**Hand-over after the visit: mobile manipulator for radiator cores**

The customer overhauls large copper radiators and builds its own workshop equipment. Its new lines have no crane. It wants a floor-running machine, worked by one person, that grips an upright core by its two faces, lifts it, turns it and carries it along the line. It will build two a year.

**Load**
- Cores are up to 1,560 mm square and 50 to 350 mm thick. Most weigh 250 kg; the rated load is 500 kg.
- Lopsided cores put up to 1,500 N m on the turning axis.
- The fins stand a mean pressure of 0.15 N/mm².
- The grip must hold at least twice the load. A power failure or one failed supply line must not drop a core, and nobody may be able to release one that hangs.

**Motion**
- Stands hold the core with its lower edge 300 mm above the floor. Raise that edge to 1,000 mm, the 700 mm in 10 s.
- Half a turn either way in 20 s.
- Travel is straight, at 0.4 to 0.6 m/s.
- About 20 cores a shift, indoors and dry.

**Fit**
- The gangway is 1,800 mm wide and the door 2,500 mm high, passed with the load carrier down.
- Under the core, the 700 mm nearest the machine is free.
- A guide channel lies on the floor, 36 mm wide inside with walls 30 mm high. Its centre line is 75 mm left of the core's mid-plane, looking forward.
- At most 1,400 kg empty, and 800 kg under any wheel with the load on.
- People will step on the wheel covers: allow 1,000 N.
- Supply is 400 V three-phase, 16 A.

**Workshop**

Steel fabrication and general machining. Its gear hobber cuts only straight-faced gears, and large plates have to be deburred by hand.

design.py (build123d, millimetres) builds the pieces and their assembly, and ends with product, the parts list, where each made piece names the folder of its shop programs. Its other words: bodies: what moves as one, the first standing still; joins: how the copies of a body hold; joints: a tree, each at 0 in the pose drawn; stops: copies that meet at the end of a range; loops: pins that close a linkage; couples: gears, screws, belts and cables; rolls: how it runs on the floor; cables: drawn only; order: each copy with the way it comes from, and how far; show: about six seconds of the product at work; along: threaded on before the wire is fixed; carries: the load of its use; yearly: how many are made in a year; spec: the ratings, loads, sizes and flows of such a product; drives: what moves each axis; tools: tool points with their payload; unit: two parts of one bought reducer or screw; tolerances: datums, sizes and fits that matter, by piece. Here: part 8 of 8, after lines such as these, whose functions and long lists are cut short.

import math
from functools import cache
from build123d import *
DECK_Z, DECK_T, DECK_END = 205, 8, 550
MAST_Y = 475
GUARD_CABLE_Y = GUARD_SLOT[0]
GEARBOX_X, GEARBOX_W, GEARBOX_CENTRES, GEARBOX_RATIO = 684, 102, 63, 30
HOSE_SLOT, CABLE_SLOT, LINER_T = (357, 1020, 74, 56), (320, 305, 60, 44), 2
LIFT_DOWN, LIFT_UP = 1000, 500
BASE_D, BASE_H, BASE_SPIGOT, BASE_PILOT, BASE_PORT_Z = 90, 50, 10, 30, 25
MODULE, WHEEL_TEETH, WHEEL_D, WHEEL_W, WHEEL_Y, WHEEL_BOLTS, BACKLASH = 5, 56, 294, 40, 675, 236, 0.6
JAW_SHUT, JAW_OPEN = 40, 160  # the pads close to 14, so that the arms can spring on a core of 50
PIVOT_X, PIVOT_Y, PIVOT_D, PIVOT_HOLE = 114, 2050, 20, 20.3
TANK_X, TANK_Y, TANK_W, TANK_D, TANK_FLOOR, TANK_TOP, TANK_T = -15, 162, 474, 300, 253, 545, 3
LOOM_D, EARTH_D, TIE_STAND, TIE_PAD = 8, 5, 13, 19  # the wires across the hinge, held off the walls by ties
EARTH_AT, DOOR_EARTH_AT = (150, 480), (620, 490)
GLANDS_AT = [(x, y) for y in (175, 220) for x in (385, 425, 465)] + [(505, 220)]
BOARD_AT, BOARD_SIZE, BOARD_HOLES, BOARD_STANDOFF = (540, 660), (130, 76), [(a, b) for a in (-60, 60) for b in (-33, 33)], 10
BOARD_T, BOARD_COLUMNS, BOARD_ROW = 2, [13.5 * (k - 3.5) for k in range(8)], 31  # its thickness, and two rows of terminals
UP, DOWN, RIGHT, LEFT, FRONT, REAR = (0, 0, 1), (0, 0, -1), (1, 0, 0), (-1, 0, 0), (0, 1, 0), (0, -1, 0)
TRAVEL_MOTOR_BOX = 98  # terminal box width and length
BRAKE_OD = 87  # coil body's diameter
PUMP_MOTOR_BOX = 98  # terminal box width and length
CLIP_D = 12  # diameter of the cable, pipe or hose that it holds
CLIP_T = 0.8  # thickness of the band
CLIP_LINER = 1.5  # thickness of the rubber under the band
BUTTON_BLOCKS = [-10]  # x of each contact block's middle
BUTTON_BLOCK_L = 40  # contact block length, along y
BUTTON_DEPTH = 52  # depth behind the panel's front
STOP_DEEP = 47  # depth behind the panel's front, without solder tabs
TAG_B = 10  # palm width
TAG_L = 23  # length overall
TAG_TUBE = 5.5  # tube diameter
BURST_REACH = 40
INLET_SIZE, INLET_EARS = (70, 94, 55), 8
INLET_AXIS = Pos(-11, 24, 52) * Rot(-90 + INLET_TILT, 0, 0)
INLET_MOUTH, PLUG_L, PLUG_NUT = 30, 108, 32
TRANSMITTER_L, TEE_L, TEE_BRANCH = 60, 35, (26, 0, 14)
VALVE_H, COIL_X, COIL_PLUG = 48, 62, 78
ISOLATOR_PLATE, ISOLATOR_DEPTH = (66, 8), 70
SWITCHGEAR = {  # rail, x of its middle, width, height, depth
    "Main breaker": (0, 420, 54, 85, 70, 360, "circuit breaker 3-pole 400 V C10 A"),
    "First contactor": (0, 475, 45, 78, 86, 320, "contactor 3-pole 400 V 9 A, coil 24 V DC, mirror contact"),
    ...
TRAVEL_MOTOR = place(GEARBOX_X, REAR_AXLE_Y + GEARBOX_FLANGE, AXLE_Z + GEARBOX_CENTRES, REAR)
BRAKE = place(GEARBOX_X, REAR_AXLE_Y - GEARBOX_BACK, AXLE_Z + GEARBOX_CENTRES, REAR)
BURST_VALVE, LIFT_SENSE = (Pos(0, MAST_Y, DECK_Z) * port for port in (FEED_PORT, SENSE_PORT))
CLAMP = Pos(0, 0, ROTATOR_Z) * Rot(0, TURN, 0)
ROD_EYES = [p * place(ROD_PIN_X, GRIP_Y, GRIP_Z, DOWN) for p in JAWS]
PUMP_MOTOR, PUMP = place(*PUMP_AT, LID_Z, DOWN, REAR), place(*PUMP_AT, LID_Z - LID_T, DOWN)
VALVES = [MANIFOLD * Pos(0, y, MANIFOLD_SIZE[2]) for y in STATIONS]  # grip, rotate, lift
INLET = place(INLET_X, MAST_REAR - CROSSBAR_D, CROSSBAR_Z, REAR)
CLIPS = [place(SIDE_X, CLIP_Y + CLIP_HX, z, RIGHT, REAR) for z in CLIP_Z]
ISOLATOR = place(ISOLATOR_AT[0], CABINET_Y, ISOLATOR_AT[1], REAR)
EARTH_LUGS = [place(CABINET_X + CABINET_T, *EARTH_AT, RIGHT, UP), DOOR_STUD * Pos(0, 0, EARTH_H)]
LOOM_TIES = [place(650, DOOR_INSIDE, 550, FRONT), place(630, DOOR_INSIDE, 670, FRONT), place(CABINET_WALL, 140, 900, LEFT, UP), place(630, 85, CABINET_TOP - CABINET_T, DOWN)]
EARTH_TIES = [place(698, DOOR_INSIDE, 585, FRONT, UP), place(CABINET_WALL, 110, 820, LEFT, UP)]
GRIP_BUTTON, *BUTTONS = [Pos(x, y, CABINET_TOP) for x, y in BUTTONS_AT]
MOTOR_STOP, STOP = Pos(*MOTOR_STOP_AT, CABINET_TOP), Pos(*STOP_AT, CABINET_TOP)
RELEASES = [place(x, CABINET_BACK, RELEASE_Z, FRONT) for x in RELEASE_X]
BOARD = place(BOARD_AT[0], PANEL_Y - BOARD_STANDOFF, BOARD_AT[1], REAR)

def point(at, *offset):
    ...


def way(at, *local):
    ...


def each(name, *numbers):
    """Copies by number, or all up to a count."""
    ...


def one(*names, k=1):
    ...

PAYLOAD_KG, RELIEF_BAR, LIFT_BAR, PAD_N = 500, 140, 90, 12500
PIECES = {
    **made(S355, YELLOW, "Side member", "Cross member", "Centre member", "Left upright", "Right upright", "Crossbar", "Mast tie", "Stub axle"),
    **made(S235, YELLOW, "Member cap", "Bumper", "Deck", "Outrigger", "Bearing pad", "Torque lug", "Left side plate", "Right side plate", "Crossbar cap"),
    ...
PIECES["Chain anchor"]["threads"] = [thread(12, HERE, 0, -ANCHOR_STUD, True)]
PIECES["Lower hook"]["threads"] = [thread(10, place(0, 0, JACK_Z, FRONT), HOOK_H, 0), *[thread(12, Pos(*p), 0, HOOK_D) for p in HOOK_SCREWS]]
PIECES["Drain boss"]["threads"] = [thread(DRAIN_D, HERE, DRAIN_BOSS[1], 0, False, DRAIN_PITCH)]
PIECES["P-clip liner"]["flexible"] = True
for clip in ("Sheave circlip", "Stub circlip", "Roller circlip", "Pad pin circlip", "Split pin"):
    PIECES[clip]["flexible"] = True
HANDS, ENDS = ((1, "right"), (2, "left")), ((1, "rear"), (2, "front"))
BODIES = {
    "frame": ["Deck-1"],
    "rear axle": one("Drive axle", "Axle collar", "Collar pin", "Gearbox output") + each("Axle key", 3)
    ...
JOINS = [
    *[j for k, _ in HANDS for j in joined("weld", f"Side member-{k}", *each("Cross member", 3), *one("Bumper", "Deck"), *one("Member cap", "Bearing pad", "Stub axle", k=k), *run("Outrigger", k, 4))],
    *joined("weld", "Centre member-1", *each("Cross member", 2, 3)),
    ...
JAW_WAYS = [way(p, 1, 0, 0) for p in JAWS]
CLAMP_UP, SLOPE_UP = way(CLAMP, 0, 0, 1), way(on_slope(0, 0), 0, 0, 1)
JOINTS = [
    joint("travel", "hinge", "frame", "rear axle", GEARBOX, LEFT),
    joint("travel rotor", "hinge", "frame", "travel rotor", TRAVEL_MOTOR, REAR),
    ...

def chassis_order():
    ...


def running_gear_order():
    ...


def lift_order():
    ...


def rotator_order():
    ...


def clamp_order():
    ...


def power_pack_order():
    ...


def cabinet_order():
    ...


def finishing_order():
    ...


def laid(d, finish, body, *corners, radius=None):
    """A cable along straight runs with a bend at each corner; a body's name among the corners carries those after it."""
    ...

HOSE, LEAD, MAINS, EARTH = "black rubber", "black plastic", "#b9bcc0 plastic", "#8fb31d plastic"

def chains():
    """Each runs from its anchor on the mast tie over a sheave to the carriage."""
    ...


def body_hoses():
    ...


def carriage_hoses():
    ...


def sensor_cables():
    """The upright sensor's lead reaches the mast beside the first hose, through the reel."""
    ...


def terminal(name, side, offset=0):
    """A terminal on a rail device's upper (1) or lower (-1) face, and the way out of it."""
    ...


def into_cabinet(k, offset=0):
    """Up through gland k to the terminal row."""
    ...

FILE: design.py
def machine_cables():
    trailing = [point(INLET * INLET_AXIS, 0, 0, PLUG_L + PLUG_NUT), point(INLET * INLET_AXIS, 0, 0, PLUG_L + PLUG_NUT + 45)]
    trailing += [(318, 175, 2225), (344, 215, 2035), (386, 195, 1890), (476, 195, 1680), (563, 230, 1390), (622, 290, 1180), (710, 335, 950), (882, 370, 680)]
    trailing += [(1066, 400, 465), (1246, 420, 310), (1421, 430, 184), (1720, 440, 7), (2000, 440, 7)]
    inlet, clip = point(INLET, 0, -INLET_SIZE[1] / 2 - 26, INLET_SIZE[2] / 2), point(CLIPS[0], 0, 0, CLIP_T + CLIP_LINER + CLIP_D / 2)[:2]
    below = lambda k, z: [(*GLANDS_AT[k], z), *into_cabinet(k)]
    entry = lambda motor, box, height, depth, more=0: point(motor, box / 2 + 3 + more, height, -depth)
    pump = lambda more: entry(PUMP_MOTOR, PUMP_MOTOR_BOX, 106.5, 108, more)
    travel = lambda more: entry(TRAVEL_MOTOR, TRAVEL_MOTOR_BOX, 97, 102.5, more)
    brake, plugs = point(BRAKE, 0, -BRAKE_OD / 2 - 14, 24.7), [point(VALVES[k], s * COIL_X, 0, COIL_PLUG) for s, k in ((1, 2), (1, 1), (1, 0), (-1, 0), (-1, 1), (-1, 2))]
    lift, past_tank, (slot_y, slot_z) = point(LIFT_SENSE, 0, 0, TRANSMITTER_L), TANK_Y + TANK_D / 2 + 12, CABLE_SLOT[:2]
    over = lambda p, a, h: (p[0] + a, p[1], p[2] + h)
    return [
        laid(14, MAINS, "frame", *trailing, radius=43),
        laid(CLIP_D, MAINS, "frame", inlet, over(inlet, 0, -30), (352, 385, 1950), (352, clip[1], 1915), (352, clip[1], 1760), (*clip, 1710), (*clip, 480), (360, clip[1] - 20, 360), *below(4, 360)),
        laid(10, MAINS, "frame", pump(0), pump(55), (-100, 93, 760), (290, 93, 760), (290, 93, slot_z - 10), (290, slot_y + 10, slot_z - 10), (GLANDS_AT[1][0], slot_y + 10, slot_z - 10), *below(1, slot_z - 10)),
        laid(10, MAINS, "frame", over(plugs[0], 7, 0), over(plugs[0], 7, 35), (280, slot_y - 12, plugs[0][2] + 35), (280, slot_y - 12, slot_z + 8), (GLANDS_AT[0][0], slot_y - 12, slot_z + 8), *below(0, slot_z + 8)),
        *[laid(5, LEAD, "frame", over(a, -5, 0), over(a, -5, 18), over(b, 5, 18), over(b, 5, 0)) for a, b in zip(plugs, plugs[1:])],
        laid(5, LEAD, "frame", over(plugs[-1], -5, 0), over(plugs[-1], -5, 18), (plugs[-1][0] - 5, past_tank, plugs[-1][2] + 18), (plugs[-1][0] - 5, past_tank, 280),
             over(lift, 35, 0), lift),
        laid(10, MAINS, "frame", travel(0), travel(36), over(travel(36), 0, 64), (600, GUARD_CABLE_Y + 8, 322), (545, GUARD_CABLE_Y + 8, 272), (GLANDS_AT[5][0], GUARD_CABLE_Y + 8, 272), *below(5, 300)),
        laid(7, LEAD, "frame", brake, over(brake, 0, -25), (brake[0], 150, brake[2] - 25), (brake[0], 150, 250), (540, 150, 250), (540, GUARD_CABLE_Y - 8, 250), (GLANDS_AT[2][0], GUARD_CABLE_Y - 8, 250), *below(2, 250)),
    ]


def door_wires():
    """The isolator's two looms and the door's earth wire cross at the hinge, each tied on both sides of a free span that twists as the door swings."""
    isolator, lug = (lambda side: point(ISOLATOR, 0, side * 27, 20 - ISOLATOR_DEPTH)), (lambda k, more=0: point(EARTH_LUGS[k], TAG_L - TAG_B / 2 + more, 0, TAG_TUBE / 2))
    feed, breaker, earth = terminal("Terminal block", 1, -100)[0], terminal("Main breaker", -1, -15)[0], lambda offset: terminal("Terminal block", -1, offset)[0]
    level, (x, y) = (lambda p, z: (*p[:2], z)), isolator(1)[:2]
    (_, skin, low), (_, _, high), (wall, feed_y, _), (_, free, roof), (earth_x, _, _), (_, earth_y, _) = (point(p, 0, 0, TIE_STAND) for p in LOOM_TIES + EARTH_TIES)
    return [
        laid(LOOM_D, MAINS, "frame", feed, level(feed, 630), (feed[0], feed_y, 630), (wall, feed_y, 630), (wall, feed_y, 945), (684, free, 945), (684, free, 890),
             "door", (684, skin, 600), (684, skin, low), (x + 54, skin, low), (x, y, low), isolator(-1)),
        laid(LOOM_D, MAINS, "door", isolator(1), (x, y, high), (x + 54, skin, high), (666, skin, high), (666, skin, 710),
             "frame", (666, free, 900), (666, free, roof), (breaker[0], free, roof), (breaker[0], free, 822), level(breaker, 822), breaker),
        laid(EARTH_D, EARTH, "frame", earth(30), level(earth(30), 505), (earth(30)[0], EARTH_AT[0], 505), (400, EARTH_AT[0], 505), (380, *lug(0, 40)[1:]), lug(0, 40), lug(0)),
        laid(EARTH_D, EARTH, "frame", earth(60), level(earth(60), 505), (wall, earth_y, 505), (wall, earth_y, 850), (earth_x, free, 850), (earth_x, free, 810),
             "door", (earth_x, skin, 600), (earth_x, skin, 535), lug(1, 26), lug(1)),
    ]


def cabinet_wires():
    under = lambda p, depth: (point(p, 0, 0, -depth), tuple(way(p, 0, 0, -1)))
    board = lambda k, side: (point(BOARD, BOARD_COLUMNS[k], side * (BOARD_ROW + 5), 6), (0, 0, side))
    block = lambda p, x=BUTTON_BLOCKS[0], end=1: under(p * Pos(x, end * (6 - BUTTON_BLOCK_L / 2)), BUTTON_DEPTH)
    lift, lower, left, right, forward, back = BUTTONS
    below = lambda k: terminal("Terminal block", 1, BOARD_AT[0] + BOARD_COLUMNS[k] - SWITCHGEAR["Terminal block"][1])
    relays = lambda side, offset: terminal("Interlock relays", side, offset)
    controller = lambda offset: terminal("Safety controller", 1, offset)
    links = [
        (terminal("Main breaker", 1, 10), terminal("First contactor", 1, -10)), (terminal("First contactor", -1, 8), terminal("Second contactor", -1, -8)),
        (terminal("Main breaker", 1, -12), terminal("Power supply", 1, 8)), (terminal("Second contactor", 1, -12), terminal("Motor breaker", 1, 8)),
        (terminal("Second contactor", 1, 12), terminal("Inverter", 1, -20)), (terminal("Motor breaker", -1, 8), terminal("Pump contactor", -1, -12)),
        (terminal("Pump contactor", 1, -10), terminal("Terminal block", 1, -45)), (terminal("Inverter", -1, -20), terminal("Terminal block", 1, 100)),
        (terminal("Power supply", -1, 8), terminal("Safety relay", -1, 5)), (under(STOP, STOP_DEEP), terminal("Safety relay", 1, 0)),
        (terminal("Safety relay", -1, -7), terminal("First contactor", -1, -12)), (terminal("First contactor", 1, 12), terminal("Second contactor", 1, 0)),
        (terminal("Safety relay", -1, -1), board(7, 1)), (terminal("Safety relay", 1, 7), terminal("Inverter", 1, 30)),
        (terminal("Power supply", -1, -8), terminal("Terminal block", 1, -70)), (board(6, -1), terminal("Pump contactor", -1, 12)),
        (board(6, 1), below(7)), (board(6, 1), block(GRIP_BUTTON, 0)),
        (board(0, 1), block(GRIP_BUTTON)), (block(GRIP_BUTTON, end=-1), block(MOTOR_STOP, end=-1)), (block(MOTOR_STOP, 10), terminal("Safety relay", 1, -7)),
        *[(block(p), terminal("Two-hand relay", 1, x)) for p, x in zip(RELEASES, (-6, 6))], (terminal("Two-hand relay", -1), relays(1, 32)), (relays(-1, -32), board(1, 1)),
        *[(block(p), board(k, 1)) for k, p in enumerate((lift, lower, left, right), 2)],
        (controller(-16), relays(-1, -16)), *[(relays(1, x), block(p, end=-1)) for x, p in ((-32, lift), (-16, lower), (0, left), (16, forward))],
        (block(left, end=-1), block(right, end=-1)), (block(forward, end=-1), block(back, end=-1)),
        (block(forward), terminal("Inverter", 1, 0)), (block(back), terminal("Inverter", 1, 20)),
        (terminal("Terminal block", 1, 107), controller(-6)), (terminal("Power supply", -1, 16), controller(16)), (terminal("Two-hand relay", -1, 7), controller(6)),
        (board(1, -1), relays(-1, 16)), (relays(-1, 0), below(1)),
    ]
    wires = [laid(4, LEAD, "frame", board(k, -1)[0], below(k)[0]) for k in (0, 2, 3, 4, 5)]
    for k, ((a, out), (b, into)) in enumerate(links):
        p, q, front = Vector(a) + Vector(out) * 13, Vector(b) + Vector(into) * 13, 106 + k % 18
        level = out == into and abs(p.Z - q.Z) < 30
        top = out[2] * max(out[2] * p.Z, out[2] * q.Z)
        middle = [(p.X, p.Y, top), (q.X, q.Y, top)] if level else [p, (p.X, front, p.Z), (q.X, front, q.Z), q]
        wires.append(laid(4, LEAD, "frame", a, *middle, b))
    return wires


# Supply rails:
#   400 V 3~ 16 A: connector, inlet, 4 x 2.5 mm2 cable, terminals, door isolator, 10 A main breaker. The door is locked by a key.
#     Behind the two safety contactors: motor breaker and pump contactor (pump motor, 4.6 A, 4 x 1.5 mm2),
#     and the inverter (travel motor, 1.5 A, 2.3 A peak, 4 x 1.5 mm2 screened).
#   Earth: from the earth terminals to each motor in its cable, and by 6 mm2 to the door's stud and to a screw that bonds cabinet and chassis.
#   24 V DC 5 A from the power supply, which hangs on the main breaker: safety relay, two-hand relay, safety controller with its five interlock relays,
#     the height and upright sensors (3 x 0.34 mm2 each, 4 x 0.34 for the lowest) and the two pressure sensors (two 4-20 mA channels each), 0.8 A in all.
#   24 V DC switched by the safety relay: the two contactors' coils, the travel brake (0.83 A, by the inverter's relay, 2 x 0.75 mm2)
#     and the valve board (six coils of 0.33 A and the pump contactor's coil; 12 x 0.5 mm2, looped from plug to plug; five of its cores go on to the pressure sensors).
#   The buttons (2 x 0.5 mm2 each) run a motion only while held: through the valve board grip, lift, lower and turn, through the inverter travel.
#   The safety controller reads the sensors, the two-hand relay and the six coils at the terminals. A broken wire, or two channels that differ, drops all five relays. Its states:
#     low       the lowest height sensor sees the lower carriage bar: the rotator's axis is under about 530, close above the ram's stop.
#               Both its outputs are read; unless they are opposite, all five relays drop.
#     high      either height sensor on the mast sees the flag strip: the rotator's axis is between 1130 and full lift; a turning core clears the guards from 1000.
#     upright   the upright sensor sees a cam: the clamp stands within 6 degrees of upright, either way up.
#     load      the pressure in the lift cylinder itself, behind the hose-burst valve, less the empty carriage's in the same motion (43.8 bar at rest), at 14.4 kg a bar.
#               It is the mean of 0.5 s, in which the surge of a start or a stop counts for 30 kg at most.
#     landed    under 35 bar there for 0.1 s, or under 10 bar at once: the chains carry less than the empty carriage, so the core stands on something.
#     gripped   with the grip button held, the pressure behind the reducing valve has stood steady for 1 s above 45 bar; running jaws take 35, the knob gives 50 to 140.
#               State and pressure are stored, with the power off too, until the jaws are released.
#     secure    gripped, with 0.23 bar or more for each kg of load: 58 bar for 250 kg, 115 for 500. It lights the grip button.
#     empty     the jaws have opened for 1 s, the grip button has not been pressed since, and the load is under 50 kg.
#   The relays' contacts feed the buttons. Lift and travel: secure or empty. Turn: the same, and high. Lower: not landed, not low, and high or upright.
#     The grip button only closes the jaws. They open while both release buttons are held, pressed within 0.5 s of each other, and, once gripped, only when landed and not low.
#     A second contact of the release relay lies in the release coil's own lead, so that a shorted transistor on the valve board can't open them.
#   Both red heads stop the machine, the small one while it is pressed. Each opens both channels of the safety relay, which drops
#     the contactors, the brake's coil and every valve coil: the machine stands, and the core stays gripped and raised.
#   The shut cabinet gives its 80 W of losses off through 0.8 m2 of steel at 18 K above the room.
CABLES = [*chains(), *body_hoses(), *carriage_hoses(), *sensor_cables(), *machine_cables(), *door_wires(), *cabinet_wires()]

product = {
    "name": "Mobile radiator core manipulator",
    "yearly": 2,
    "pieces": PIECES,
    "bodies": BODIES,
    "joins": JOINS,
    "joints": JOINTS,
    "stops": [
        {"joint": "ram", "at": -LIFT_DOWN / 2, "between": one("Piston", "Cylinder base")},
        {"joint": "ram", "at": LIFT_UP / 2, "between": one("Piston", "Gland")},
        *[{"joint": f"{hand} rod", "at": end, "between": one("Grip cylinder rod", "Grip cylinder barrel", k=k)} for k, hand in HANDS for end in (-JAW_SHUT, JAW_OPEN)],
    ],
    "loops": [{"between": [f"{hand} jaw", f"{hand} rod"], "at": point(ROD_EYES[k - 1]), "axis": CLAMP_UP} for k, hand in HANDS],
    "couples": [
        {"follows": "travel rotor", "drive": "travel", "ratio": GEARBOX_RATIO, "between": one("Gearbox worm", "Gearbox output"), "unit": True},
        {"follows": "lift", "drive": "ram", "ratio": 2, "cable": True},  # by the two chains, which also turn the sheaves
        {"follows": "worm", "drive": "rotate", "ratio": -WHEEL_TEETH, "between": one("Worm", "Worm wheel")},
    ],
    "rolls": {"along": list(FRONT), "driven_by": "travel", "wheels": [["travel", *each("Drive wheel tread", 2)], *[[f"{hand} wheel", f"Front wheel tread-{k}"] for k, hand in HANDS]]},
    # Only travel has a brake: a seated valve holds the ram, worm and counterbalance valve the rotator, and check valves the jaws
    # Friction in its slides leaves 12.5 kN of a grip cylinder's pull at the pad; at 0.6 between rubber and fins, two pads hold three times the payload,
    # and any core 2.5 times at the least pressure at which it may be lifted. The payload takes 79 bar in the lift cylinder, whose relief valve opens at 1.33 times that load.
    "drives": [
        {"joint": "travel", "by": one("Travel motor housing", "Travel motor shaft"), "rated": 83, "peak": 160, "speed": 280, "brake": True},
        {"joint": "ram", "by": one("Barrel", "Piston"), "rated": 22900, "peak": 25400, "speed": 50, "brake": True},
        {"joint": "rotate", "by": one("Orbital motor body", "Orbital motor shaft"), "rated": 1500, "peak": 2100, "speed": 12.6, "brake": True},
        *[{"joint": f"{hand} grip", "by": one("Grip cylinder barrel", "Grip cylinder rod", k=k), "rated": 19700, "peak": 20600, "speed": 30, "brake": True} for k, hand in HANDS],
        {"joint": "pump", "by": one("Pump motor housing", "Pump motor shaft"), "rated": 7.3, "peak": 16, "speed": 17220},
    ],
    "tools": [{"on": "Pad rubber-1", "at": point(CLAMP, 0, PIVOT_Y, 0), "payload_kg": PAYLOAD_KG}],
    "carries": [{"on": each("Pad plate", 2), "newtons": round(9.81 * PAYLOAD_KG)}],
    # Each pair of dowel holes is reamed through both pieces once they are bolted up and the worm's mesh is right
    "tolerances": {"together": [["Hub", "Clamp plate"], ["Worm housing", "Rotator plate"]]},
    "cables": CABLES,
    "order": [*chassis_order(), *running_gear_order(), *lift_order(), *rotator_order(), *clamp_order(), *power_pack_order(), *cabinet_order(), *finishing_order()],
    "show": [
        {"move": {"ram": 180, "travel": 240, "pump": 720}, "seconds": 1.5},
        {"move": {"rotate": -177, "pump": 1440}, "seconds": 2},
        {"move": {"ram": -261, "travel": 0, "pump": 2160}, "seconds": 2},
        {"move": {"right grip": 120, "left grip": 120, "pump": 2520}, "seconds": 1},
    ],
    "spec": {
        "grams": 1140000,
        "volts": 400, "watts": 3200,
        "mates": [["Hose block-1", "G1/4"], ["Cylinder base-1", "G3/8"]],
        "loads": [
            {"in": "Barrel-1", "bar": RELIEF_BAR}, {"joint": "rotate", "newton_metres": 1500},
            {"on": "Pad plate-1", "newtons": PAD_N, "way": JAW_WAYS[0]}, {"on": "Low guard top-1", "newtons": 1000, "way": list(DOWN)}],
        "flows": [{"of": "hydraulic oil", "bar": RELIEF_BAR, "in": point(BURST_VALVE, 27, 0, BURST_REACH), "out": point(Pos(0, MAST_Y, DECK_Z + BASE_H)), "bore": 8}],
    },
}
